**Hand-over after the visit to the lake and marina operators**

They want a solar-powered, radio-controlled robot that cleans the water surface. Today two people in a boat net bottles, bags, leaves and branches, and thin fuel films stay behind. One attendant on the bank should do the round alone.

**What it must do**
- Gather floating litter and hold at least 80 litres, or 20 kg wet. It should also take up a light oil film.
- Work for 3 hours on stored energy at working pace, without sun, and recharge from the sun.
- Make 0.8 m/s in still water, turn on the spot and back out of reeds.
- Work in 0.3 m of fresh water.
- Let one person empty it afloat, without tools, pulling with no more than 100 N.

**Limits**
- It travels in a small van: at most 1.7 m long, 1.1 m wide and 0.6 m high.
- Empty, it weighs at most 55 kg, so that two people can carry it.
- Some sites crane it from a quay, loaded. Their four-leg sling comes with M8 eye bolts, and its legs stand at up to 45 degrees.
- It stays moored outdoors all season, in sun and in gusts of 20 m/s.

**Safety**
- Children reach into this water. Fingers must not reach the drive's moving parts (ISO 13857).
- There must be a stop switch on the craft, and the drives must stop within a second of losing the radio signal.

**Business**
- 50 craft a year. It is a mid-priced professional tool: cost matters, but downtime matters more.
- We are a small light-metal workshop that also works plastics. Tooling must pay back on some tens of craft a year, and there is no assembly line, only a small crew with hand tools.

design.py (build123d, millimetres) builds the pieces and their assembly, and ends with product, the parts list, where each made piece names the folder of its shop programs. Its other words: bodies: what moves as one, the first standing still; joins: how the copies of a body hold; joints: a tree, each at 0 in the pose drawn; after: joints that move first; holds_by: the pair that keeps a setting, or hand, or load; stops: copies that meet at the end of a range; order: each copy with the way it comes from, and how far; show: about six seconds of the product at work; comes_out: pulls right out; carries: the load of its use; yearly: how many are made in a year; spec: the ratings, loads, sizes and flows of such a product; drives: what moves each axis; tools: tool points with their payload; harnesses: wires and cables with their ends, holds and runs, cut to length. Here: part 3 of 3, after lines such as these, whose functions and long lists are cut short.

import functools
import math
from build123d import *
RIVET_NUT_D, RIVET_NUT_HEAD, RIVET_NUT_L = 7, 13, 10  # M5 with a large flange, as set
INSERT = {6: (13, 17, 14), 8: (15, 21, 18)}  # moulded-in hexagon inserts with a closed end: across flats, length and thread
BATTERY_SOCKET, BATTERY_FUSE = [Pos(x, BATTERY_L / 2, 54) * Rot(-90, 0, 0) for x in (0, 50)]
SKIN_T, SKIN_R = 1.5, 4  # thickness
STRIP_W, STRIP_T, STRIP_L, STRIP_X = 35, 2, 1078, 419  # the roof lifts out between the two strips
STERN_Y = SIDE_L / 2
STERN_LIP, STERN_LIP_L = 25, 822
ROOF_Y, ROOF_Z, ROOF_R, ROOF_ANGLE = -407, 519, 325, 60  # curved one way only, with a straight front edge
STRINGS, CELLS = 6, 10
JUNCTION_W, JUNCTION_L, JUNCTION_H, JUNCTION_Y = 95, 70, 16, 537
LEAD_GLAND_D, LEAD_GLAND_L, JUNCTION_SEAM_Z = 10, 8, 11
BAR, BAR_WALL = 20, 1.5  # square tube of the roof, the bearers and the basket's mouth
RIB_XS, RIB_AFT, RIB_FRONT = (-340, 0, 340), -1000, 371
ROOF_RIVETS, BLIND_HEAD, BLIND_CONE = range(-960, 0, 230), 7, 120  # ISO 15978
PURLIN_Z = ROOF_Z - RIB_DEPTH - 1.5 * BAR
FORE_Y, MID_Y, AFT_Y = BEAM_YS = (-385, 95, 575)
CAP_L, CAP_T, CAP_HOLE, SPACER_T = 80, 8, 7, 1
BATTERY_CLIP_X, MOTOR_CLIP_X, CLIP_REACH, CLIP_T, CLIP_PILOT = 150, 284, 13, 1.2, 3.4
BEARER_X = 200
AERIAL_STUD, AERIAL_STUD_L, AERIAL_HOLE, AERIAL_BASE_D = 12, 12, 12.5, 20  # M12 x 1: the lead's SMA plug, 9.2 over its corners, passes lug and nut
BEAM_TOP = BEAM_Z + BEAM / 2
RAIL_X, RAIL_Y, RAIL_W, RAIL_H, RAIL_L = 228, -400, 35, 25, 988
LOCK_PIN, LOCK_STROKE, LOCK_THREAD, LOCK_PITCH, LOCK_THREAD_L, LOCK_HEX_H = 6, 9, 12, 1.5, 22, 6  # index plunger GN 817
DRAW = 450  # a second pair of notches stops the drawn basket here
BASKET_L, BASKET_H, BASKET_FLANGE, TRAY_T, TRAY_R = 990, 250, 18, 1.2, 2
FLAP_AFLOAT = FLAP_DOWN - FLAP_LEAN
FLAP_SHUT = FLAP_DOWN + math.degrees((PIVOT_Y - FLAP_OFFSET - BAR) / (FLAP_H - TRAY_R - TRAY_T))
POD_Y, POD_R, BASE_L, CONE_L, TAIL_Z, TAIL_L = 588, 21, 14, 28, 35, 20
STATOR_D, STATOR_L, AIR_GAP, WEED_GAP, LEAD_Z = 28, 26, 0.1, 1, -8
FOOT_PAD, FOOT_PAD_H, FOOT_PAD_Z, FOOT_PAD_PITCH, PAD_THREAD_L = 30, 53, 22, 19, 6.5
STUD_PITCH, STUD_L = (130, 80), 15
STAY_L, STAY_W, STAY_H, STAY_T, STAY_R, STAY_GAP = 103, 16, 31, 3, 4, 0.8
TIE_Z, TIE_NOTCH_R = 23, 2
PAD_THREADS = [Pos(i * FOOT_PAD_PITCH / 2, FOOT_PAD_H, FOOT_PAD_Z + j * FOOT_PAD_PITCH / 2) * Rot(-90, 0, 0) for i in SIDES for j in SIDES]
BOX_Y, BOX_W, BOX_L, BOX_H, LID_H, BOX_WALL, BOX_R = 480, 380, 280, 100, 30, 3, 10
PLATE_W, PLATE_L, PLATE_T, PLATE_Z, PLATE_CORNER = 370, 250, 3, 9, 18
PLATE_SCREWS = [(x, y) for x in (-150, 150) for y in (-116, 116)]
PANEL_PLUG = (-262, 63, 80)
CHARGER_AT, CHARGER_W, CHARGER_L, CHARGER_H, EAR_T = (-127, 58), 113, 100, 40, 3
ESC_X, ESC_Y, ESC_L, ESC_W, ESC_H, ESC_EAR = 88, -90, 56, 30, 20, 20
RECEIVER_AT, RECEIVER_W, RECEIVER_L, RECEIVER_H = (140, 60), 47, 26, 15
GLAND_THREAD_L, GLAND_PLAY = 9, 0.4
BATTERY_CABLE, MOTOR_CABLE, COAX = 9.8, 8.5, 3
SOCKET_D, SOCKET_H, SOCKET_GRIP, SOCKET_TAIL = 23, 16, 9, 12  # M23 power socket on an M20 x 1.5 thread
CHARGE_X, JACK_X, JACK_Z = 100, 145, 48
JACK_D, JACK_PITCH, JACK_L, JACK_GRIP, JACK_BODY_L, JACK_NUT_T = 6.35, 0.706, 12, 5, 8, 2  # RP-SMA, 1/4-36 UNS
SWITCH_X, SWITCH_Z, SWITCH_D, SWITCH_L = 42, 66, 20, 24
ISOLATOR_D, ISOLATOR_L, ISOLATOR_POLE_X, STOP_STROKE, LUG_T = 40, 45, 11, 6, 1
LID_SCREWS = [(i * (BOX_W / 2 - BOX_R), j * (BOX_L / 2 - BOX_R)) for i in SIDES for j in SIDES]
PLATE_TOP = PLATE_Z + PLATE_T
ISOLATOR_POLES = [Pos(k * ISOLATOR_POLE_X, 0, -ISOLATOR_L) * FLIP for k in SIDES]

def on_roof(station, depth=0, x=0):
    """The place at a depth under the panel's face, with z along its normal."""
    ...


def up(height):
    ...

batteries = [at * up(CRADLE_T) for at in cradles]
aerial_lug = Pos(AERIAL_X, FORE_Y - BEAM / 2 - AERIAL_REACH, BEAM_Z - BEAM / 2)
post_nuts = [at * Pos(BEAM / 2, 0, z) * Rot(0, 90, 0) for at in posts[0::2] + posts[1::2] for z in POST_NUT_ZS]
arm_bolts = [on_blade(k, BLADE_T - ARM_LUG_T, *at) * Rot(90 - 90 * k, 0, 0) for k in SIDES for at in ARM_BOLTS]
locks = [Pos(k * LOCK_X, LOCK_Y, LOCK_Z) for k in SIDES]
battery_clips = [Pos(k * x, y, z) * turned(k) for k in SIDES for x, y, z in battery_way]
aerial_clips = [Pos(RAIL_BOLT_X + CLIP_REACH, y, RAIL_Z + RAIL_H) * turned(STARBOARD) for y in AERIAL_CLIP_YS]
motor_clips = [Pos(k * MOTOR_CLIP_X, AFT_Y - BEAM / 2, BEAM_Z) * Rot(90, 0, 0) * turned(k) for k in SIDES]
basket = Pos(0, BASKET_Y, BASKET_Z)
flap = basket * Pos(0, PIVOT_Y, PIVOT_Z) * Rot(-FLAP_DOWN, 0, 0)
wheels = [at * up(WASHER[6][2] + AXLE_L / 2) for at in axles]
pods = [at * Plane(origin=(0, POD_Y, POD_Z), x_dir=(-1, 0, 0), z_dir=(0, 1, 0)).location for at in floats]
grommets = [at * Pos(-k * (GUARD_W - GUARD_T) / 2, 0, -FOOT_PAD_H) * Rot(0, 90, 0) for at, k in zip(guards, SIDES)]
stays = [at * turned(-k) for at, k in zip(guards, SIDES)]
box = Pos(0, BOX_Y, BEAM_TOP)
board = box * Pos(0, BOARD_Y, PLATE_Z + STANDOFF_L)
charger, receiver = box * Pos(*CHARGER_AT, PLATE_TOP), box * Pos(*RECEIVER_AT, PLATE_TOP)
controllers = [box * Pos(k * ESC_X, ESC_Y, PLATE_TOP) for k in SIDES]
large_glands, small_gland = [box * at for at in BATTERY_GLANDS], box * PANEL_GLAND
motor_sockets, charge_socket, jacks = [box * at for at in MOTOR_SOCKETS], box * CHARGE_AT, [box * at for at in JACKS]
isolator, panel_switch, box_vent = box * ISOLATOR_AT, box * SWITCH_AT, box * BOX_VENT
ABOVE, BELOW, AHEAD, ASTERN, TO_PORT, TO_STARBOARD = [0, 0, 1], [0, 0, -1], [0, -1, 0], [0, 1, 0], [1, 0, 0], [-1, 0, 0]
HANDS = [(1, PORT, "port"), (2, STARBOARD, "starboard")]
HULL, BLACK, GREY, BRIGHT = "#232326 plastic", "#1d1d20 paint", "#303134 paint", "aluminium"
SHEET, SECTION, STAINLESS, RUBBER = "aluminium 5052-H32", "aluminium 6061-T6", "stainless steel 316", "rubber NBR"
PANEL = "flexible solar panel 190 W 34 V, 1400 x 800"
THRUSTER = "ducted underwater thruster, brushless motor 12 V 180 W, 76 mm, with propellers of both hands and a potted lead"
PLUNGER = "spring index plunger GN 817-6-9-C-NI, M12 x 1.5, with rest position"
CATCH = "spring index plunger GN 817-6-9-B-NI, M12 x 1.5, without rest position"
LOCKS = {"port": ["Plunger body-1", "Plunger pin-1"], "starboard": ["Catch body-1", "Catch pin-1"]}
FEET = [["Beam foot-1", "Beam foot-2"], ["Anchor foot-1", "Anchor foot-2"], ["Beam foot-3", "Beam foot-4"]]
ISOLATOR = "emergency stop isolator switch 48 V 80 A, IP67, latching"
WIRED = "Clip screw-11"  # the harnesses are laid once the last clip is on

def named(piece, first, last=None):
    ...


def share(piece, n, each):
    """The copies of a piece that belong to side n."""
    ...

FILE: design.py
def point(place, x=0, y=0, z=0):
    return list((place * Pos(x, y, z)).position)


def way(place, sign=1):
    return [round(sign * v, 6) for v in place.z_axis.direction]


def thread(male, d, pitch, length, places=(Pos(),)):
    return [{"male": male, "d": d, "pitch": pitch, "from": point(at), "to": point(at, z=-length)} for at in places]


def made(names, material, finish, **more):
    return {name: {"folder": name.lower().replace(" ", "_"), "material": material, "finish": finish, **more} for name in names.split(", ")}


def unit(name, material, finish, grams, **more):
    return {"bought": name, "material": material, "finish": finish, "grams": grams, **more}


def hardware(names, standard, finish=STAINLESS):
    return {name: {"bought": standard, "material": STAINLESS, "finish": finish} for name in names.split(", ")}


def put(what, side=None, travel=30, **more):
    return {"put": [what] if isinstance(what, str) else what, **({"from": side, "travel": travel} if side else {}), **more}


def float_steps(n, k, hand):
    """The inserts are bolted into the mould, and the float is moulded over them."""
    steps = [put(share("Foot insert", n, 6) + share("Hull insert", n, 4)), put(f"Float-{n}", ABOVE, 300)]
    return [{"group": f"{hand} float", "steps": steps}, put(f"@{hand} float", ABOVE)]


def thruster_steps(n, k, hand):
    bracket = [put(f"Thruster bracket-{n}"), put(f"Cable stay-{n}", BELOW), put(share("Guard stud", n, 4), ABOVE)]
    drive = [put([f"Thruster-{n}", f"{hand.title()} propeller-1"]), {"group": f"{hand} bracket", "steps": bracket}, put(f"@{hand} bracket", ABOVE, 60),
             put(share("Pad screw", n, 4), ABOVE)]
    cage = [put(f"Intake guard-{n}"), put(f"Guard screen-{n}", AHEAD), put(f"Door nut-{2 * n - 1}", TO_STARBOARD), put(f"Door nut-{2 * n}", TO_PORT),
            put(f"Grommet-{n}", ABOVE, 70)]
    return [{"group": f"{hand} thruster", "steps": drive}, put(f"@{hand} thruster", BELOW, 150),
            put(share("Bracket washer", n, 4), BELOW, 130), put(share("Bracket screw", n, 4), BELOW, 130),
            {"group": f"{hand} guard", "steps": cage}, put(f"@{hand} guard", BELOW, 120),
            put(share("Guard washer", n, 4), BELOW, 130), put(share("Guard nut", n, 4), BELOW, 130),
            put(f"Guard door-{n}", ASTERN), put(f"Guard screw-{2 * n - 1}", TO_PORT), put(f"Guard screw-{2 * n}", TO_STARBOARD)]


def blade_steps(n, k, hand):
    inboard, outboard = (way(arm_bolts[2 * n - 1], sign) for sign in (1, -1))
    steps = [put(f"Guide arm-{n}"), put(f"Litter guide-{n}", inboard), put(share("Guide washer", n, 3), inboard), put(share("Guide screw", n, 3), inboard),
             put(share("Guide washer", n + 2, 3), outboard), put(share("Guide nut", n, 3), outboard)]
    return [{"group": f"{hand} blade", "steps": steps}, put(f"@{hand} blade", BELOW, 300), put(share("Arm screw", n, 2), inboard),
            put(share("Arm washer", n, 2), outboard, 20), put(share("Arm nut", n, 2), outboard, 20)]


def pivot_steps(n, k, hand):
    """One side's pivot of the flap, and its wheel."""
    inboard, outboard = [-k, 0, 0], [k, 0, 0]
    under_flap = [[-30 * k, 0, 0], [0, -7, 0], [0, 0, 60]]
    washers = share("Wheel washer", n, 3)
    return [put(f"Flap sleeve-{n}", path=under_flap), put(f"Flap screw-{n}", outboard), put(f"Flap washer-{n}", path=under_flap), put(f"Flap nut-{n}", path=under_flap),
            *[put(copy, outboard, 40) for copy in (washers[0], f"Wheel sleeve-{n}", f"Basket wheel-{n}", washers[1], f"Wheel screw-{n}")],
            put(washers[2], inboard), put(f"Wheel nut-{n}", inboard)]


def frame_steps(first, last):
    return [put(sum(FEET, [])[first - 1:last], BELOW), put(named("Post", first, last), ABOVE), put(named("Post cap", first, last), ABOVE)]


def side_steps(n, k, hand):
    steps = [put(f"{hand.title()} side-1"), put(f"Nose band-{n}", [-k, 0, 0], 60), put(share("Clinch nut", n, 2), AHEAD),
             put(f"Edge strip-{n}", [-k, 0, 0], 60), put(share("Strip rivet", n, 4), ABOVE)]
    return [{"group": f"{hand} side", "steps": steps}, put(f"@{hand} side", [k, 0, 0], 150),
            *[put(share(piece, n, 6), way(post_nuts[6 * n - 1])) for piece in ("Panel washer", "Side screw")]]


box_steps = [
    put("Electronics box-1"),
    {"group": "plate", "steps": [
        put("Mounting plate-1"), put(named("Standoff", 1, 6), BELOW), put("Control board-1", ABOVE), put(named("Board screw", 1, 6), ABOVE),
        put(["Solar charger-1", "Radio receiver-1", *named("Speed controller", 1, 2)], ABOVE), put(named("Unit screw", 1, 8), ABOVE, 50)]},
    put("@plate", ABOVE, 110), put(named("Plate screw", 1, 4), ABOVE, 110),
    put(named("Large gland", 1, 2), AHEAD), put(named("Large gland nut", 1, 2), path=[[0, 10, 0], [0, 0, 100]]),
    put(["Motor socket-1", "Vent plug-3"], TO_PORT), put(["Large gland nut-3", "Vent nut-1"], path=[[-12, 0, 0], [0, 0, 100]]),
    put(["Motor socket-2", "Small gland-1"], TO_STARBOARD), put(["Large gland nut-4", "Small gland nut-1"], path=[[12, 0, 0], [0, 0, 100]]),
    put("Aerial jack-1", path=[[0, -15, 0], [0, 0, 80]]), put("Aerial nut-1", ASTERN),
    put("Aerial jack-2", path=[[0, 15, 0], [0, 0, 80]]), put("Aerial nut-2", AHEAD),
    put("Charge socket-1", ASTERN), put("Large gland nut-6", path=[[0, -12, 0], [0, 0, 80]]), put("Socket cap-1", ASTERN),
    put(["Isolator-1", "Stop button-1"], ASTERN, 60), put("Isolator nut-1", path=[[0, -46, 0], [0, 0, 80]]),
    put(named("Terminal screw", 1, 2), path=[[0, -20, 0], [0, 0, 80]]),
    put("Panel switch-1", ASTERN), put("Large gland nut-5", path=[[0, -26, 0], [0, 0, 80]])]

basket_steps = [
    put("Basket tray-1"), put("Mouth bar-1", AHEAD), put(named("Mouth post", 1, 2), AHEAD), put("Mouth bar-2", ABOVE),
    put(named("Basket grille", 1, 2), ABOVE, 260), put("Basket handle-1", ASTERN, 60),
    put("Basket handle-2", ABOVE), put(named("Basket stop", 1, 2), BELOW),
    {"group": "flap", "steps": [put("Litter flap-1"), put("Flap float-1", list(flap.y_axis.direction))]}, put("@flap", ABOVE, 260),
    *[step for side in HANDS for step in pivot_steps(*side)],
    *[put(f"Basket float-{n}", [k, 0, 0]) for n, k, hand in HANDS], put(named("Float strap", 1, 4), in_place="tied"),
    put("Sorbent pad-1", ABOVE, 260), put(named("Pad strap", 1, 2), in_place="tied")]

roof_steps = [
    put(named("Roof rib", 1, 3)), put(named("Purlin", 1, 3), BELOW), put("Nose bar-1", AHEAD),
    put(named("Purlin rivet nut", 1, 6), BELOW), put("Roof backing-1", ABOVE),
    put(named("Backing rivet", 1, 15), ABOVE), put(named("Backing rivet", 16, 18), way(on_roof(RIB_FRONT))),
    put(["Solar laminate-1", "Junction box-1", *named("Cell string", 1, STRINGS)], ABOVE),
    put("Panel edging-1", way(on_roof(RIB_FRONT)))]


def socket(reference):
    return {"board": "Control board-1", "ref": reference}


def gland_hold(copy, place, **more):
    return {"by": copy, "at": point(place, z=12), "along": way(place), **more}


def clip_hold(copy, place, cable, **more):
    return {"by": copy, "at": point(place, z=cable / 2 + CLIP_T), "along": list(place.y_axis.direction), **more}


def ring(copy, place, out):
    return {"on": copy, "by": "ring M5", "at": point(place), "out": out, "row": way(place)}


def charger_terminals(x):
    return {"on": "Solar charger-1", "by": "ferrule", "at": point(charger, x, -CHARGER_L / 2, 14), "out": AHEAD, "row": TO_PORT, "pitch": 10}


def switch_tabs(y):
    return {"on": "Panel switch-1", "by": "spade 4.8", "at": point(panel_switch, 0, y, -SWITCH_L), "out": AHEAD, "row": TO_PORT, "pitch": 9}


def power_plug(copy, place, pins, **more):
    return {"on": copy, "by": f"M23 {pins}", "at": point(place, z=SOCKET_H), "out": way(place), **more}


def solder_cups(copy, place, row):
    return {"on": copy, "by": "solder", "at": point(place, z=-SOCKET_TAIL), "out": way(place, -1), "row": row, "pitch": 5}


def pigtail(n, j, name, run, **more):
    return {"name": name, "after": WIRED,
            "ends": {"jack": {"on": f"Aerial jack-{n}", "by": "lead", "at": point(jacks[n - 1], z=-BOX_WALL - JACK_BODY_L), "out": way(jacks[n - 1], -1)},
                     "rx": {"on": "Radio receiver-1", "by": "U.FL", "at": point(receiver, 16, j * 7, RECEIVER_H), "out": ABOVE, "exit": [0, j, 0],
                            "keyed": "the two aerials may take either socket"}},
            "runs": [["jack", *run, "rx"]], "cables": [{"kind": "coax", "d": 1.4, "from": "jack", "to": "rx", "amps": 0.05}], **more}

def side_harnesses(n, k, hand):
    esc, drive = controllers[n - 1], f"DRIVE{n}"
    controller, phases = f"Speed controller-{n}", [("U", "blue"), ("V", "green"), ("W", "white")]
    return [
        # The lead is made off dead, and plugged into its pack last
        {"name": f"{hand.title()} battery", "after": WIRED,
         "ends": {"pack": power_plug(f"Battery-{n}", batteries[n - 1] * BATTERY_SOCKET, 2, after=f"Battery strap-{2 * n}", keyed="either lead suits either pack"),
                  "board": {**socket(f"J{n}"), "fitted_in_place": True, "keyed": "the two batteries may take either socket"}},
         "holds": {**{f"clip{i}": clip_hold(clip, at, BATTERY_CABLE) for i, (clip, at) in enumerate(zip(share("Battery cable clip", n, 3), battery_clips[3 * n - 3:]), 1)},
                   "box": gland_hold(f"Large gland-{n}", large_glands[n - 1])},
         "runs": [["pack", 255, "clip1", 162, "clip2", 190, "clip3", 280, "box", 92, "board"]],
         "cables": [{"kind": "2x4 cable", "d": BATTERY_CABLE, "from": "pack", "to": "board", "cores": [[f"PACK{n}", "2", "2", "red", 15], ["GND", "1", "1", "black", 15]]}]},
        # The grommet goes onto the thruster's lead on the bench, before the plug, and stays on it when the guard is taken off
        {"name": f"{hand.title()} motor", "after": WIRED,
         "ends": {"motor": {"on": f"Thruster-{n}", "by": "lead", "at": point(pods[n - 1], k * POD_R, 0, LEAD_Z), "out": [-k, 0, 0]},
                  "box": power_plug(f"Motor socket-{n}", motor_sockets[n - 1], 3, fitted_in_place=True, keyed="each lead reaches only its own socket")},
         "holds": {"guard": {"by": f"Grommet-{n}", "at": point(grommets[n - 1]), "along": [-k, 0, 0]},
                   "stay": {"tie": f"Cable stay-{n}", "at": point(stays[n - 1], STAY_L + MOTOR_CABLE / 2 + 0.3, 0, TIE_Z), "along": ABOVE},
                   "clip": clip_hold(f"Motor cable clip-{n}", motor_clips[n - 1], MOTOR_CABLE)},
         "runs": [["motor", 32, "guard", 106, "stay", 185, "clip", 270, point(box, k * 330, 10, 65), "box"]],
         "cables": [{"kind": "3x2.5 cable", "d": MOTOR_CABLE, "from": "motor", "to": "box",
                     "cores": [[f"{phase}{n}", str(pin), str(pin), colour, 13] for pin, (phase, colour) in enumerate(phases, 1)]}]},
        {"name": f"{hand.title()} phases", "after": WIRED,
         "ends": {"esc": {"on": controller, "by": "lead", "at": point(esc, k * ESC_L / 2, 0, 14), "out": [k, 0, 0], "row": ASTERN, "pitch": 5},
                  "socket": solder_cups(f"Motor socket-{n}", motor_sockets[n - 1], ASTERN)},
         "runs": [["esc", 63, "socket"]],
         "wires": [[f"{phase}{n}", f"esc.{pin}", f"socket.{pin}", f"AWG12 {colour} silicone", 13] for pin, (phase, colour) in enumerate(phases, 1)]},
        {"name": f"{hand.title()} drive supply", "after": WIRED,
         "ends": {"esc": {"on": controller, "by": "lead", "at": point(esc, -k * 16, ESC_W / 2, 13), "out": ASTERN, "row": TO_PORT},
                  "board": {**socket(f"J{n + 3}"), "keyed": "each lead reaches only its own socket"}},
         "runs": [["esc", 145, point(board, k * 72, -35, 50), "board"]],
         "wires": [[drive, "board.2", "esc.1", "AWG12 red silicone", 15], ["GND", "board.1", "esc.2", "AWG12 black silicone", 15]]},
        {"name": f"{hand.title()} drive signal", "after": WIRED,
         "ends": {"esc": {"on": controller, "by": "lead", "at": point(esc, k * 16, ESC_W / 2, 13), "out": ASTERN, "row": TO_PORT},
                  "board": {**socket(f"J{n + 7}"), "keyed": "each lead reaches only its own socket"}},
         "holds": {"pad": {"by": "tape", "on": "Mounting plate-1", "at": point(esc, k * 2, 62, 1.6), "along": ASTERN}},
         "runs": [{"via": ["esc", 55, "pad", 150, point(board, k * 72, -18, 36), point(board, k * 58, 22, 36), "board"], "cover": "twisted"}],
         "wires": [[f"PWM{n}", "board.3", "esc.1", "AWG24 white", 0.01], ["GND", "board.1", "esc.2", "AWG24 black", 0.01]]},
    ]


# Supply rails
#   PV, 34 V and 5.6 A from the panel: Panel lead, inline plug, Panel feed, panel switch, Charger input, solar charger.
#     Open and cold the panel gives 45 V. The plug is a Deutsch DT (250 V, 13 A) with contacts for 2.5 mm2, its sockets on the panel's side.
#   PACK1 and PACK2, 12.8 V and 15 A each: a 20 A fuse in each pack, then Port and Starboard battery (4 mm2, 23 A) to J1 and J2.
#   BAT, 30 A: either pack through an ideal diode (Q1 to Q4, in pairs), so no pack feeds the other, nor its loose lead.
#   CHG, 14.4 V: it charges each pack through a 20 A fuse (F5, F3) and an ideal diode (Q5, Q6), ahead of the isolator, so the sun can't drive the motors after a stop.
#     The solar charger gives it 15 A through Charger output (AWG12, 21 A) and J6.
#     Ashore a 10 A mains charger feeds it through the charge socket, Shore charge (2.5 mm2, 17 A) and J11. The socket is pinned as the packs are: 1 GND, 2 plus.
#   BUS, 12.8 V and 30 A: BAT behind the stop button's isolator (Stop loop, 10 mm2, 40 A, on J3). F1 and F2 (20 A) feed the 30 A speed controllers
#     (drive supply, AWG12, on J4 and J5), and each of these its thruster with 15 A at the peak (phases, motor). There is no brake, encoder or fan.
#     D3 takes up what the rotors give back as they reverse.
#   +5V, 0.1 A from U1 on BUS: the receiver (Radio, J7) and the microcontroller. This reads each pack ahead of its diode, and holds both drives together
#     to 18 A while a pack is out or the two differ by over 0.1 V at rest, so that one pack brings the craft home.
#     The mixed pulses leave by J8 and J9 (drive signal). Its firmware, no part of this design, is loaded through J10.
#     The receiver takes the better of two aerials outside the metal body: one behind the stern panel, one under the fore beam.
harnesses = [
    *[harness for side in HANDS for harness in side_harnesses(*side)],
    {"name": "Stop loop", "after": WIRED,
     "ends": {"board": socket("J3"), "in": ring("Isolator-1", isolator * ISOLATOR_POLES[0], ABOVE), "out": ring("Isolator-1", isolator * ISOLATOR_POLES[1], TO_STARBOARD)},
     "runs": [["board", 190, point(board, 10, 0, 75), "in"], ["board", 125, point(board, -5, 45, 50), "out"]],
     "wires": [["BAT", "board.1", "in.1", "10 mm2 red silicone", 30], ["BUS", "board.2", "out.1", "10 mm2 orange silicone", 30]]},
    {"name": "Shore charge", "after": WIRED,
     "ends": {"socket": solder_cups("Charge socket-1", charge_socket, TO_PORT), "board": {**socket("J11"), "keyed": "each lead reaches only its own socket"}},
     "holds": {"pad": {"by": "tape", "on": "Mounting plate-1", "at": point(box, CHARGE_X - 4, 35, PLATE_TOP + 4), "along": AHEAD}},
     "runs": [["socket", 115, "pad", 130, point(board, 75, -15, 55), "board"]],
     "wires": [["CHG", "socket.2", "board.2", "2.5 mm2 red silicone", 10], ["GND", "socket.1", "board.1", "2.5 mm2 black silicone", 10]]},
    pigtail(1, 1, "Stern pigtail", [70]),
    pigtail(2, -1, "Bow pigtail", [125, "pad", 85], holds={"pad": {"by": "tape", "on": "Mounting plate-1", "at": point(box, 177, -25, PLATE_TOP + 1), "along": ASTERN}}),
    {"name": "Bow aerial", "after": WIRED,
     "ends": {"aerial": {"on": "Bow aerial-1", "by": "lead", "at": point(aerial_lug, z=AERIAL_STUD_L), "out": ABOVE},
              "box": {"on": "Aerial jack-2", "by": "SMA", "at": point(jacks[1], z=JACK_L - BOX_WALL), "out": AHEAD}},
     "holds": {**{f"clip{i}": clip_hold(f"Aerial cable clip-{i}", at, COAX) for i, at in enumerate(aerial_clips, 1)},
               "bearer": {"tie": "Box bearer-1", "at": [BEARER_X, MID_Y + 70, BEAM_TOP + COAX / 2 + 0.3], "along": ASTERN}},
     "runs": [["aerial", 190, point(aerial_lug, 0, 45, 50), "clip1", 147, "clip2", 147, "clip3",
               182, [RAIL_X, MID_Y, BEAM_TOP + 8], "bearer", 180, "box"]],
     "cables": [{"kind": "coax", "d": COAX, "from": "aerial", "to": "box", "amps": 0.05}]},
    {"name": "Radio", "after": WIRED,
     "ends": {"board": socket("J7"), "rx": {"on": "Radio receiver-1", "by": "JST XH 4", "at": point(receiver, -14, 0, RECEIVER_H), "out": ABOVE, "row": ASTERN}},
     "runs": [{"via": ["board", 130, point(board, 80, 46, 45), "rx"], "cover": "sleeve"}],
     "wires": [[net, f"board.{pin}", f"rx.{pin}", f"AWG24 {colour}", 0.05]
               for pin, (net, colour) in enumerate((("GND", "black"), ("+5V", "red"), ("THROTTLE", "white"), ("STEER", "yellow")), 1)]},
    {"name": "Charger output", "after": WIRED,
     "ends": {"board": {**socket("J6"), "keyed": "each lead reaches only its own socket"}, "charger": charger_terminals(20)},
     "runs": [["charger", 165, point(board, -100, -48, 35), point(board, -65, -25, 68), "board"]],
     "wires": [["CHG", "charger.1", "board.2", "AWG12 red silicone", 15], ["GND", "charger.2", "board.1", "AWG12 black silicone", 15]]},
    {"name": "Charger input", "after": WIRED,
     "ends": {"switch": switch_tabs(4.5), "charger": charger_terminals(-20)},
     "holds": {"pad": {"by": "tape", "on": "Solar charger-1", "at": point(charger, 10, -20, CHARGER_H + 4), "along": [-0.6, -0.8, 0]}},
     "runs": [["switch", 105, "pad", 120, point(charger, -20, -80, 45), "charger"]],
     "wires": [["PV IN+", "switch.1", "charger.1", "2.5 mm2 red", 5.6], ["PV IN-", "switch.2", "charger.2", "2.5 mm2 black", 5.6]]},
    {"name": "Panel feed", "after": WIRED,
     "ends": {"switch": {**switch_tabs(-4.5), "fitted_in_place": True},
              "plug": {"by": "Deutsch 2", "at": point(box, *PANEL_PLUG), "out": AHEAD, "row": ABOVE, "mates": "Panel lead.plug", "mm2": 2.5, "after": "@roof"}},
     "holds": {"box": gland_hold("Small gland-1", small_gland)},
     "runs": [["switch", 225, point(box, -85, 30, 80), "box", 88, "plug"]],
     "cables": [{"kind": "2x2.5 cable", "d": MOTOR_CABLE, "from": "plug", "to": "switch",  # round, so that its gland seals
                 "cores": [["PV+", "1", "1", "red", 5.6], ["PV-", "2", "2", "black", 5.6]]}]},
    {"name": "Panel lead", "after": "@roof",
     "ends": {"panel": {"on": "Junction box-1", "by": "lead", "at": [0, JUNCTION_Y + JUNCTION_L / 2 + LEAD_GLAND_L, ROOF_Z + JUNCTION_H / 2],
                        "out": ASTERN, "row": TO_PORT, "pitch": LEAD_GLAND_D + 1},
              "plug": {"by": "Deutsch 2", "at": point(box, *PANEL_PLUG), "out": ASTERN, "row": ABOVE, "mates": "Panel feed.plug", "mm2": 2.5}},
     "holds": {f"tie{i}": {"tie": "Purlin-3", "at": [x, AFT_Y + BAR / 2 + 4, PURLIN_Z], "along": TO_STARBOARD} for i, x in ((1, -70), (2, -200))},
     "runs": [{"via": ["panel", 115, [-10, STERN_Y - STERN_LIP - 9, ROOF_Z - 8], "tie1", 132, "tie2", 130, "plug"], "cover": "sleeve"}],
     "wires": [["PV+", "panel.1", "plug.1", "2.5 mm2 red", 5.6], ["PV-", "panel.2", "plug.2", "2.5 mm2 black", 5.6]]},
]

product = {
    "name": "Solar water surface cleaning robot",
    "yearly": 50,
    "pieces": {
        **made("Float, Litter guide, Guide arm, Basket rail", "HDPE", HULL),
        **made("Port side, Starboard side, Nose band, Stern panel, Roof backing, Beam foot, Anchor foot, Battery cradle, Intake guard, Guard screen, Guard door", SHEET, BLACK),
        **made("Thruster bracket, Cable stay", SHEET, "black anodised aluminium"),  # no paint settles under the screws
        **made("Crossbeam, Arm lug, Lock lug, Aerial lug, Post, Post cap, Hoist socket, Stern handle, Box bearer", SECTION, BLACK),
        **made("Battery outrigger, Roof rib, Purlin, Nose bar", SECTION, BLACK),
        **made("Basket tray, Basket grille, Basket stop, Litter flap", SHEET, GREY),
        **made("Mouth bar, Mouth post, Basket handle", SECTION, GREY),
        **made("Edge strip", SECTION, BRIGHT),
        **made("Mounting plate", SHEET, BRIGHT),
        **made("Flap float, Basket float", "foam", "black rubber"),  # closed-cell nitrile sponge, 150 kg/m3 at most
        **made("Control board", "FR4", "green plastic"),
        "Solar laminate": unit(PANEL, "PET", "white plastic", 2400),
        "Cell string": unit(PANEL, "silicon", "#565b82 plastic", 70),
        "Junction box": unit(PANEL, "PC", "black plastic", 90),
        "Panel edging": unit("soft rubber angle 13 x 9 x 3, weatherproof NBR/PVC, 1.1 m", RUBBER, "black rubber", 72),  # mitred at the two corners
        "Thruster": unit(THRUSTER, "PC", "dark grey plastic", 250, threads=thread(False, 3, 0.5, PAD_THREAD_L, PAD_THREADS)),
        **dict.fromkeys(("Port propeller", "Starboard propeller"), unit(THRUSTER, "PC", "dark grey plastic", 120)),
        "Battery": unit("LiFePO4 battery pack 12.8 V 30 Ah, IP67, with BMS protection, thermistor, 20 A fuse and M23 socket, 181 x 77 x 167",
                        "ABS", "dark grey plastic", 3200),
        "Battery strap": unit("hook-and-loop webbing strap 25 x 600", "fabric", "black fabric", 12),
        "Electronics box": unit("IP67 enclosure base 380 x 280 x 100 with lugs, drilled to order", "PC", "dark grey plastic", 920,
                                threads=thread(False, 4, 0.7, 12, [Pos(x, y, BOX_H) for x, y in LID_SCREWS])
                                + thread(False, 4, 0.7, PLATE_Z - BOX_WALL, [Pos(x, y, PLATE_Z) for x, y in PLATE_SCREWS])),
        "Box lid": unit("IP67 enclosure lid 380 x 280 x 30 with foamed-in seal", "PC", "dark grey plastic", 520),
        "Solar charger": unit("MPPT solar charge controller 75 V 15 A, powered by the panel, set to 12 V LiFePO4", "ABS", "#1f7fd0 plastic", 500),
        "Speed controller": unit("reversible sensorless speed controller ESC 30 A, 7 to 26 V", "aluminium 6061-T6", "#30406a paint", 50),
        "Radio receiver": unit("2.4 GHz diversity radio receiver 5 V with failsafe", "ABS", "black plastic", 15),
        "Bow aerial": unit("2.4 GHz whip aerial on an M12 x 1 stud, IP67, with lead and plug", "PA6", "black plastic", 20, threads=thread(True, AERIAL_STUD, 1, AERIAL_STUD_L)),
        "Stern aerial": unit("2.4 GHz elbow whip aerial, IP67, RP-SMA", "PA6", "black plastic", 15, threads=thread(False, JACK_D, JACK_PITCH, -JACK_GRIP)),
        "Aerial jack": unit("RP-SMA bulkhead jack, IP67, with U.FL pigtail", "brass", "brass", 4, threads=thread(True, JACK_D, JACK_PITCH, -JACK_L)),
        "Aerial nut": unit("panel nut 1/4-36 UNS", STAINLESS, STAINLESS, 0.6, threads=thread(False, JACK_D, JACK_PITCH, -JACK_NUT_T)),
        "Motor socket": unit("M23 panel socket, 3 poles, 28 A, IP67", "PA6", "black plastic", 22, threads=thread(True, 20, 1.5, SOCKET_TAIL)),
        "Charge socket": unit("M23 panel socket, 2 poles, 28 A, IP67", "PA6", "black plastic", 22,
                              threads=thread(True, 20, 1.5, SOCKET_TAIL) + thread(True, SOCKET_D, 1, SOCKET_GRIP + 2, [up(SOCKET_H)])),
        "Socket cap": unit("M23 sealing cap, IP67", "PA6", "black plastic", 4, threads=thread(False, SOCKET_D, 1, SOCKET_GRIP)),
        "Grommet": unit("grommet 8.5 x 12 x 2", RUBBER, "black rubber", 1),
        "Basket wheel": unit("plain-bore wheel 80 x 20, bore 10", "PP", "black plastic", 50),
        "Isolator": unit(ISOLATOR, "PA6-GF30", "yellow plastic", 130,
                         threads=thread(True, ISOLATOR_D, 1.5, ISOLATOR_L) + thread(False, 5, 0.8, 10, ISOLATOR_POLES)),
        "Stop button": unit(ISOLATOR, "PA6-GF30", "red plastic", 20),
        "Panel switch": unit("two-pole latching push switch 48 V 10 A, IP67, M20", "PA6", "black plastic", 20, threads=thread(True, SWITCH_D, 1.5, SWITCH_L)),
        "Large gland": unit("cable gland M20 x 1.5, IP68", "PA6", "black plastic", 10, threads=thread(True, 20, 1.5, GLAND_THREAD_L)),
        "Small gland": unit("cable gland M16 x 1.5, IP68", "PA6", "black plastic", 7, threads=thread(True, 16, 1.5, GLAND_THREAD_L)),
        "Vent plug": unit("membrane vent plug M12 x 1.5, IP68", "PA6", "black plastic", 3, threads=thread(True, 12, 1.5, GLAND_THREAD_L)),
        **{name: unit(f"locknut M{d} x 1.5", "PA6", "black plastic", d / 10, threads=thread(False, d, 1.5, -height))
           for name, d, height in (("Vent nut", 12, 5), ("Small gland nut", 16, 5), ("Large gland nut", 20, 5), ("Isolator nut", ISOLATOR_D, 6))},
        "Battery cable clip": unit("P-clip 10 mm", "PA6", "black plastic", 1),
        "Aerial cable clip": unit("P-clip 3 mm", "PA6", "black plastic", 1),
        "Motor cable clip": unit("P-clip 9 mm", "PA6", "black plastic", 1),
        **{f"{name} body": unit(kind, STAINLESS, STAINLESS, 17, threads=thread(True, LOCK_THREAD, LOCK_PITCH, LOCK_THREAD_L))
           for name, kind in (("Plunger", PLUNGER), ("Catch", CATCH))},
        **{f"{name} pin": unit(kind, STAINLESS, "black plastic", 14) for name, kind in (("Plunger", PLUNGER), ("Catch", CATCH))},
        "Sorbent pad": unit("polypropylene oil sorbent pillow 440 x 220 x 40", "felt", "grey felt", 220),  # melt-blown fibre
        "Pad strap": unit("hook-and-loop webbing strap 25 x 200", "fabric", "black fabric", 4),
        "Float strap": unit("hook-and-loop webbing strap 25 x 500", "fabric", "black fabric", 10),
        **{name: {"bought": f"closed hexagon rotomoulding insert, M{d}, {INSERT[d][0]} across flats, {INSERT[d][1]} long, A4", "material": STAINLESS, "finish": STAINLESS,
                  "threads": thread(False, d, pitch, INSERT[d][2])} for name, d, pitch in (("Foot insert", 8, 1.25), ("Hull insert", 6, 1))},
        **dict.fromkeys(("Post rivet nut", "Purlin rivet nut"),
                        unit("large flange blind rivet nut M5, A4", STAINLESS, STAINLESS, 2.5, set=True, threads=thread(False, 5, 0.8, RIVET_NUT_L + SPACER_T, [up(SPACER_T)]))),
        "Roof knob": unit("star knob screw DIN 6336 25, M5 x 20, A4 stud with locking patch", "PA6", "black plastic", 9, threads=thread(True, 5, 0.8, 20)),
        "Backing rivet": unit("countersunk blind rivet 4 x 8", SHEET, BRIGHT, 0.5, set=True),
        "Strip rivet": {"bought": f"RIVET 4x{SKIN_T + STRIP_T:g}", "material": SHEET, "finish": BRIGHT},
        **hardware("Flap sleeve", "spacer sleeve 6 x 4.3 x 10, A4"), **hardware("Wheel sleeve", "spacer sleeve 10 x 6.2 x 21, A4"),
        **hardware("Rail sleeve", "spacer sleeve 8 x 5.3 x 25, A4"), **hardware("Foot sleeve", "spacer sleeve 11 x 8.2 x 5.5, A4"),
        **hardware("Side screw", "ISO7380 M5x16", BLACK), **hardware("Panel washer", "thick washer 5.3 x 15 x 2, DIN 7349, black", BLACK),
        **hardware("Terminal screw, Stern screw", "ISO7380 M5x10"), **hardware("Guard screw", "ISO7380 M5x8 with locking patch"),
        **hardware("Bracket screw", "ISO4762 M6x16 with locking patch"), **hardware("Bracket washer", "wedge-locking washer pair 6.5 x 13.5 x 2, A4"),
        **hardware("Guide screw, Arm screw", "ISO7380 M6x30"), **hardware("Wheel screw", "ISO7380 M6x35"),
        **hardware("Flap screw", "ISO7380 M4x20"), **hardware("Plate screw", "ISO7380 M4x8"), **hardware("Board screw, Unit screw", "ISO7380 M3x6"),
        **hardware("Foot screw", "ISO4762 M8x25 with locking patch"), **hardware("Rail screw", "ISO4762 M5x40"),
        **hardware("Box screw", "ISO4762 M5x16"), **hardware("Lid screw", "ISO4762 M4x16"),
        **hardware("Pad screw", "ISO10642 M3x8"), **hardware("Clip screw", "TAPPING 4.2x13"),
        **hardware("Foot washer", "heavy washer 8.4 x 23 x 4, DIN 6340"), **hardware("Flap washer", "ISO7089 M4"),
        **hardware("Guide washer, Arm washer, Wheel washer", "large washer 6.4 x 18, ISO 7093"),
        **hardware("Rail washer, Box washer, Guard washer", "thick washer 5.3 x 15 x 2, DIN 7349"),
        **hardware("Guide nut, Arm nut, Wheel nut", "ISO7040 M6"), **hardware("Rail nut, Box nut, Guard nut", "ISO7040 M5"),
        **hardware("Bow aerial nut", "ISO4035 M12x1"), **hardware("Guard stud", f"STUD M5x{STUD_L}"),
        **hardware("Flap nut", "ISO10511 M4"), **hardware("Clinch nut, Door nut", "CLINCH M5"), **hardware("Standoff", "STANDOFF M3x12"),
    },
    "bodies": {
        "hull": ["Float-1"],
        **{f"{hand} rotor": [f"{hand.title()} propeller-1"] for n, k, hand in HANDS},
        "basket": ["Basket tray-1", "Sorbent pad-1", *named("Wheel washer", 1, 6), *named("Float strap", 1, 4),
                   *[copy for piece in ("Basket grille", "Basket float", "Basket handle", "Basket stop", "Mouth bar", "Mouth post", "Pad strap", "Flap screw", "Flap sleeve",
                                        "Flap washer", "Flap nut", "Wheel sleeve", "Wheel screw", "Wheel nut") for copy in named(piece, 1, 2)]],
        "flap": ["Litter flap-1", "Flap float-1"],
        **{f"{hand} wheel": [f"Basket wheel-{n}"] for n, k, hand in HANDS},
        **{f"{hand} plunger": [pin] for hand, (barrel, pin) in LOCKS.items()},
        "button": ["Stop button-1"],
    },
    # The moulded-in inserts are shut in by their waists, and keyed by their flats
    # Screws in the floats' inserts and the guards' doors have a polyamide patch (DIN 267-28)
    # Other threads without a lock nut take medium threadlocker, but for those at terminals and in plastics
    "joins": [
        # TIG fillet welds
        *[[copy, f"Crossbeam-{i}", "weld"] for i, pair in enumerate(FEET, 1) for copy in pair + share("Post", i, 2)],
        *[[f"Post cap-{i}", f"Post-{i}", "weld"] for i in range(1, 7)],
        *[[rib, bar, "weld"] for rib in named("Roof rib", 1, 3) for bar in ["Nose bar-1", *named("Purlin", 1, 3)]],
        ["Mouth bar-1", "Basket tray-1", "weld"], ["Stern handle-1", "Crossbeam-3", "weld"], ["Aerial lug-1", "Crossbeam-1", "weld"],
        *[[a, b, "weld"] for n, k, hand in HANDS for a, b in (
            (f"Hoist socket-{n}", f"Post cap-{n}"), (f"Hoist socket-{n + 2}", f"Post cap-{n + 4}"), (f"Lock lug-{n}", "Crossbeam-3"),
            (f"Battery outrigger-{n}", "Crossbeam-1"), (f"Battery cradle-{n}", f"Battery outrigger-{n}"),
            (f"Arm lug-{n}", "Crossbeam-1"), (f"Box bearer-{n}", "Crossbeam-2"), (f"Box bearer-{n}", "Crossbeam-3"),
            (f"Nose band-{n}", f"{hand.title()} side-1"), (f"Guard screen-{n}", f"Intake guard-{n}"), (f"Cable stay-{n}", f"Thruster bracket-{n}"),
            (f"Basket grille-{n}", "Basket tray-1"), (f"Basket handle-{n}", "Basket tray-1"), (f"Basket stop-{n}", "Basket tray-1"),
            (f"Mouth post-{n}", "Basket tray-1"), (f"Mouth post-{n}", "Mouth bar-1"), (f"Mouth post-{n}", "Mouth bar-2"))],
        # Rivet nuts and blind rivets are upset behind the wall
        *[[nut, f"Post-{post}", "stake"] for i, post in enumerate((1, 3, 5, 2, 4, 6), 1) for nut in share("Post rivet nut", i, 2)],
        *[[f"Purlin rivet nut-{i}", f"Purlin-{(i + 1) // 2}", "stake"] for i in range(1, 7)],
        *[[rivet, bar, "stake"] for rivet, bar in zip(named("Backing rivet", 1, 18), len(ROOF_RIVETS) * named("Roof rib", 1, 3) + 3 * ["Nose bar-1"])],
        *[[nut, f"{hand.title()} side-1", "press"] for n, k, hand in HANDS for nut in share("Clinch nut", n, 2)],  # self-clinching
        *[[nut, f"Intake guard-{n}", "press"] for n, k, hand in HANDS for nut in share("Door nut", n, 2)],  # self-clinching
        *[[stud, f"Thruster bracket-{n}", "press"] for n, k, hand in HANDS for stud in share("Guard stud", n, 4)],  # self-clinching
        *[[standoff, "Mounting plate-1", "press"] for standoff in named("Standoff", 1, 6)],  # self-clinching
        # The straps close by hook and loop
        *[[strap, copy, "tie"] for n, k, hand in HANDS for strap in share("Battery strap", n, 2) for copy in (f"Battery-{n}", f"Battery outrigger-{n}")],
        *[[strap, grille, "tie"] for strap in named("Pad strap", 1, 2) for grille in named("Basket grille", 1, 2)],
        *[[strap, copy, "tie"] for n, k, hand in HANDS for strap in share("Float strap", n, 2) for copy in (f"Basket float-{n}", "Basket tray-1")],
        *[[part, "Solar laminate-1", "glue"] for part in ["Junction box-1", *named("Cell string", 1, STRINGS)]],  # laminated and potted by the panel's maker
        ["Solar laminate-1", "Roof backing-1", "glue"],  # elastic MS polymer
        ["Panel edging-1", "Solar laminate-1", "glue"],  # the same
        ["Flap float-1", "Litter flap-1", "glue"],  # the same; its lift presses it against the flap
        *[[foam, "Basket tray-1", "glue"] for foam in named("Basket float", 1, 2)],  # the same, under their straps
        ["Radio receiver-1", "Mounting plate-1", "glue"],  # foam tape
        ["Sorbent pad-1", "Basket tray-1", "rests"],
    ],
    "joints": [
        *[{"name": f"{hand} propeller", "type": "hinge", "on": "hull", "moves": f"{hand} rotor", "at": point(pods[n - 1]), "axis": ASTERN} for n, k, hand in HANDS],
        # The starboard lock can't be left open: let go, it rides on the flange and drops into the next notch
        # A quarter turn of the lifted knob keeps the port lock open, and a twist lets the stop button out
        *[{"name": f"{hand} lock", "type": "slide", "on": "hull", "moves": f"{hand} plunger", "at": point(locks[n - 1]), "axis": ABOVE,
           "range": [0, LOCK_STROKE], "holds_by": LOCKS[hand]} for n, k, hand in HANDS],
        {"name": "basket", "type": "slide", "on": "hull", "moves": "basket", "at": point(basket, 0, BASKET_L / 2, BASKET_H), "axis": ASTERN,
         "range": [0, BASKET_L + 10], "comes_out": True, "after": {"port lock": LOCK_STROKE, "starboard lock": LOCK_STROKE}},
        {"name": "flap", "type": "hinge", "on": "basket", "moves": "flap", "at": point(flap), "axis": TO_PORT, "range": [0, FLAP_SHUT], "holds_by": "load"},
        *[{"name": f"{hand} wheel", "type": "hinge", "on": "basket", "moves": f"{hand} wheel", "at": point(wheels[n - 1]), "axis": TO_STARBOARD} for n, k, hand in HANDS],
        {"name": "stop", "type": "slide", "on": "hull", "moves": "button", "at": point(isolator), "axis": AHEAD,
         "range": [0, STOP_STROKE], "holds_by": ["Isolator-1", "Stop button-1"]},
    ],
    "stops": [
        {"joint": "basket", "at": 0, "between": ["Basket stop-1", "Basket rail-1"]},
        {"joint": "flap", "at": FLAP_SHUT, "between": ["Litter flap-1", "Mouth post-1"]},
        {"joint": "flap", "at": 0, "between": ["Litter flap-1", "Basket tray-1"]},
        {"joint": "stop", "at": STOP_STROKE, "between": ["Stop button-1", "Isolator-1"]},
        *[{"joint": f"{hand} lock", "at": at, "between": LOCKS[hand][::-1]} for n, k, hand in HANDS for at in (0, LOCK_STROKE)],
    ],
    # Direct drive: 0.032 N m an ampere, 13 A without end and 15 A at the peak; about 35 N of thrust at 3000 rpm, and 28 N in a guard with 8 mm slots; to be tested with 6 mm ones
    "drives": [{"joint": f"{hand} propeller", "by": [f"Thruster-{n}", f"{hand.title()} propeller-1"], "rated": 0.4, "peak": 0.47, "speed": 18000, "brake": False}
               for n, k, hand in HANDS],
    "tools": [{"on": "Basket tray-1", "at": point(basket, 0, BASKET_L / 2, TRAY_T), "payload_kg": 20}],
    "carries": [{"on": ["Basket tray-1"], "newtons": 200}],
    "harnesses": harnesses,
    "order": [
        *[step for side in HANDS for step in float_steps(*side)], put(named("Vent plug", 1, 2), ABOVE),
        {"group": "fore frame", "steps": [put("Crossbeam-1"), *frame_steps(1, 2), put(named("Hoist socket", 1, 2), ABOVE),
                                          put(named("Arm lug", 1, 2), BELOW), put(["Aerial lug-1", *named("Battery outrigger", 1, 2)], AHEAD),
                                          put(named("Battery cradle", 1, 2), ABOVE)]},
        {"group": "aft frame", "steps": [put(named("Crossbeam", 2, 3)), put(named("Lock lug", 1, 2), ASTERN), put(named("Box bearer", 1, 2), ABOVE),
                                         *frame_steps(3, 6), put(named("Hoist socket", 3, 4), ABOVE), put("Stern handle-1", ASTERN)]},
        put("@fore frame", ABOVE, 130), put("@aft frame", ABOVE),
        put(named("Foot sleeve", 1, 8), ABOVE), put(named("Foot washer", 1, 12), ABOVE), put(named("Foot screw", 1, 12), ABOVE, 40),
        *[put(share("Post rivet nut", n, 6), way(post_nuts[6 * n - 1])) for n, k, hand in HANDS],
        put(named("Basket rail", 1, 2), BELOW), put(named("Rail screw", 1, 6), ABOVE, 70),
        put(named("Rail sleeve", 1, 6), BELOW, 45), put(named("Rail washer", 1, 6), BELOW), put(named("Rail nut", 1, 6), BELOW),
        *[step for side in HANDS for step in blade_steps(*side) + thruster_steps(*side)],
        put("Bow aerial-1", BELOW, 20), put("Bow aerial nut-1", ABOVE),
        {"group": "box", "steps": box_steps}, put("@box", ABOVE),
        put(named("Box washer", 1, 4), ABOVE, 130), put(named("Box screw", 1, 4), BELOW, 45), put(named("Box nut", 1, 4), ABOVE, 130),
        put(named("Battery cable clip", 1, 6) + named("Aerial cable clip", 1, 3), ABOVE), put(named("Clip screw", 1, 9), ABOVE),
        put(named("Motor cable clip", 1, 2), AHEAD), put(named("Clip screw", 10, 11), AHEAD),
        put("Box lid-1", ABOVE), put(named("Lid screw", 1, 4), ABOVE, 50),
        {"group": "basket", "steps": basket_steps}, put("@basket", ASTERN, BASKET_L + 30),
        *[put(parts, ABOVE) for parts in LOCKS.values()],
        *[step for side in HANDS for step in side_steps(*side)],
        put(named("Battery", 1, 2), ABOVE, 250), put(named("Battery strap", 1, 4), in_place="tied"),
        {"group": "roof", "steps": roof_steps}, put("@roof", ABOVE, 250), put(named("Roof knob", 1, 4), BELOW),
        put("Stern panel-1", ASTERN, 40), put(named("Panel washer", 13, 16), ASTERN), put(named("Stern screw", 1, 4), ASTERN),
        put("Stern aerial-1", ASTERN),
    ],
    "show": [
        {"move": {"port propeller": -1080, "starboard propeller": 1080, "flap": 12}, "seconds": 1.5, "steady": True},
        {"move": {"port propeller": -1800, "starboard propeller": 360, "flap": FLAP_AFLOAT}, "seconds": 1, "steady": True},
        {"move": {"port propeller": -1260, "starboard propeller": -180, "flap": FLAP_SHUT}, "seconds": 0.8, "steady": True},
        {"move": {"stop": STOP_STROKE, "port lock": LOCK_STROKE, "starboard lock": LOCK_STROKE, "flap": FLAP_AFLOAT}, "seconds": 0.4},
        {"move": {"basket": DRAW}, "seconds": 1.1},
        {"move": {"starboard lock": 0}, "seconds": 0.25},
        {"move": {"starboard lock": LOCK_STROKE}, "seconds": 0.25},
        {"move": {"basket": 0}, "seconds": 1},
        {"move": {"stop": 0, "port lock": 0, "starboard lock": 0}, "seconds": 0.4},
    ],
    "spec": {"size": [995, 1500, 535], "grams": 46000, "volts": 12.8, "watts": 360, "run_hours": 3},
}
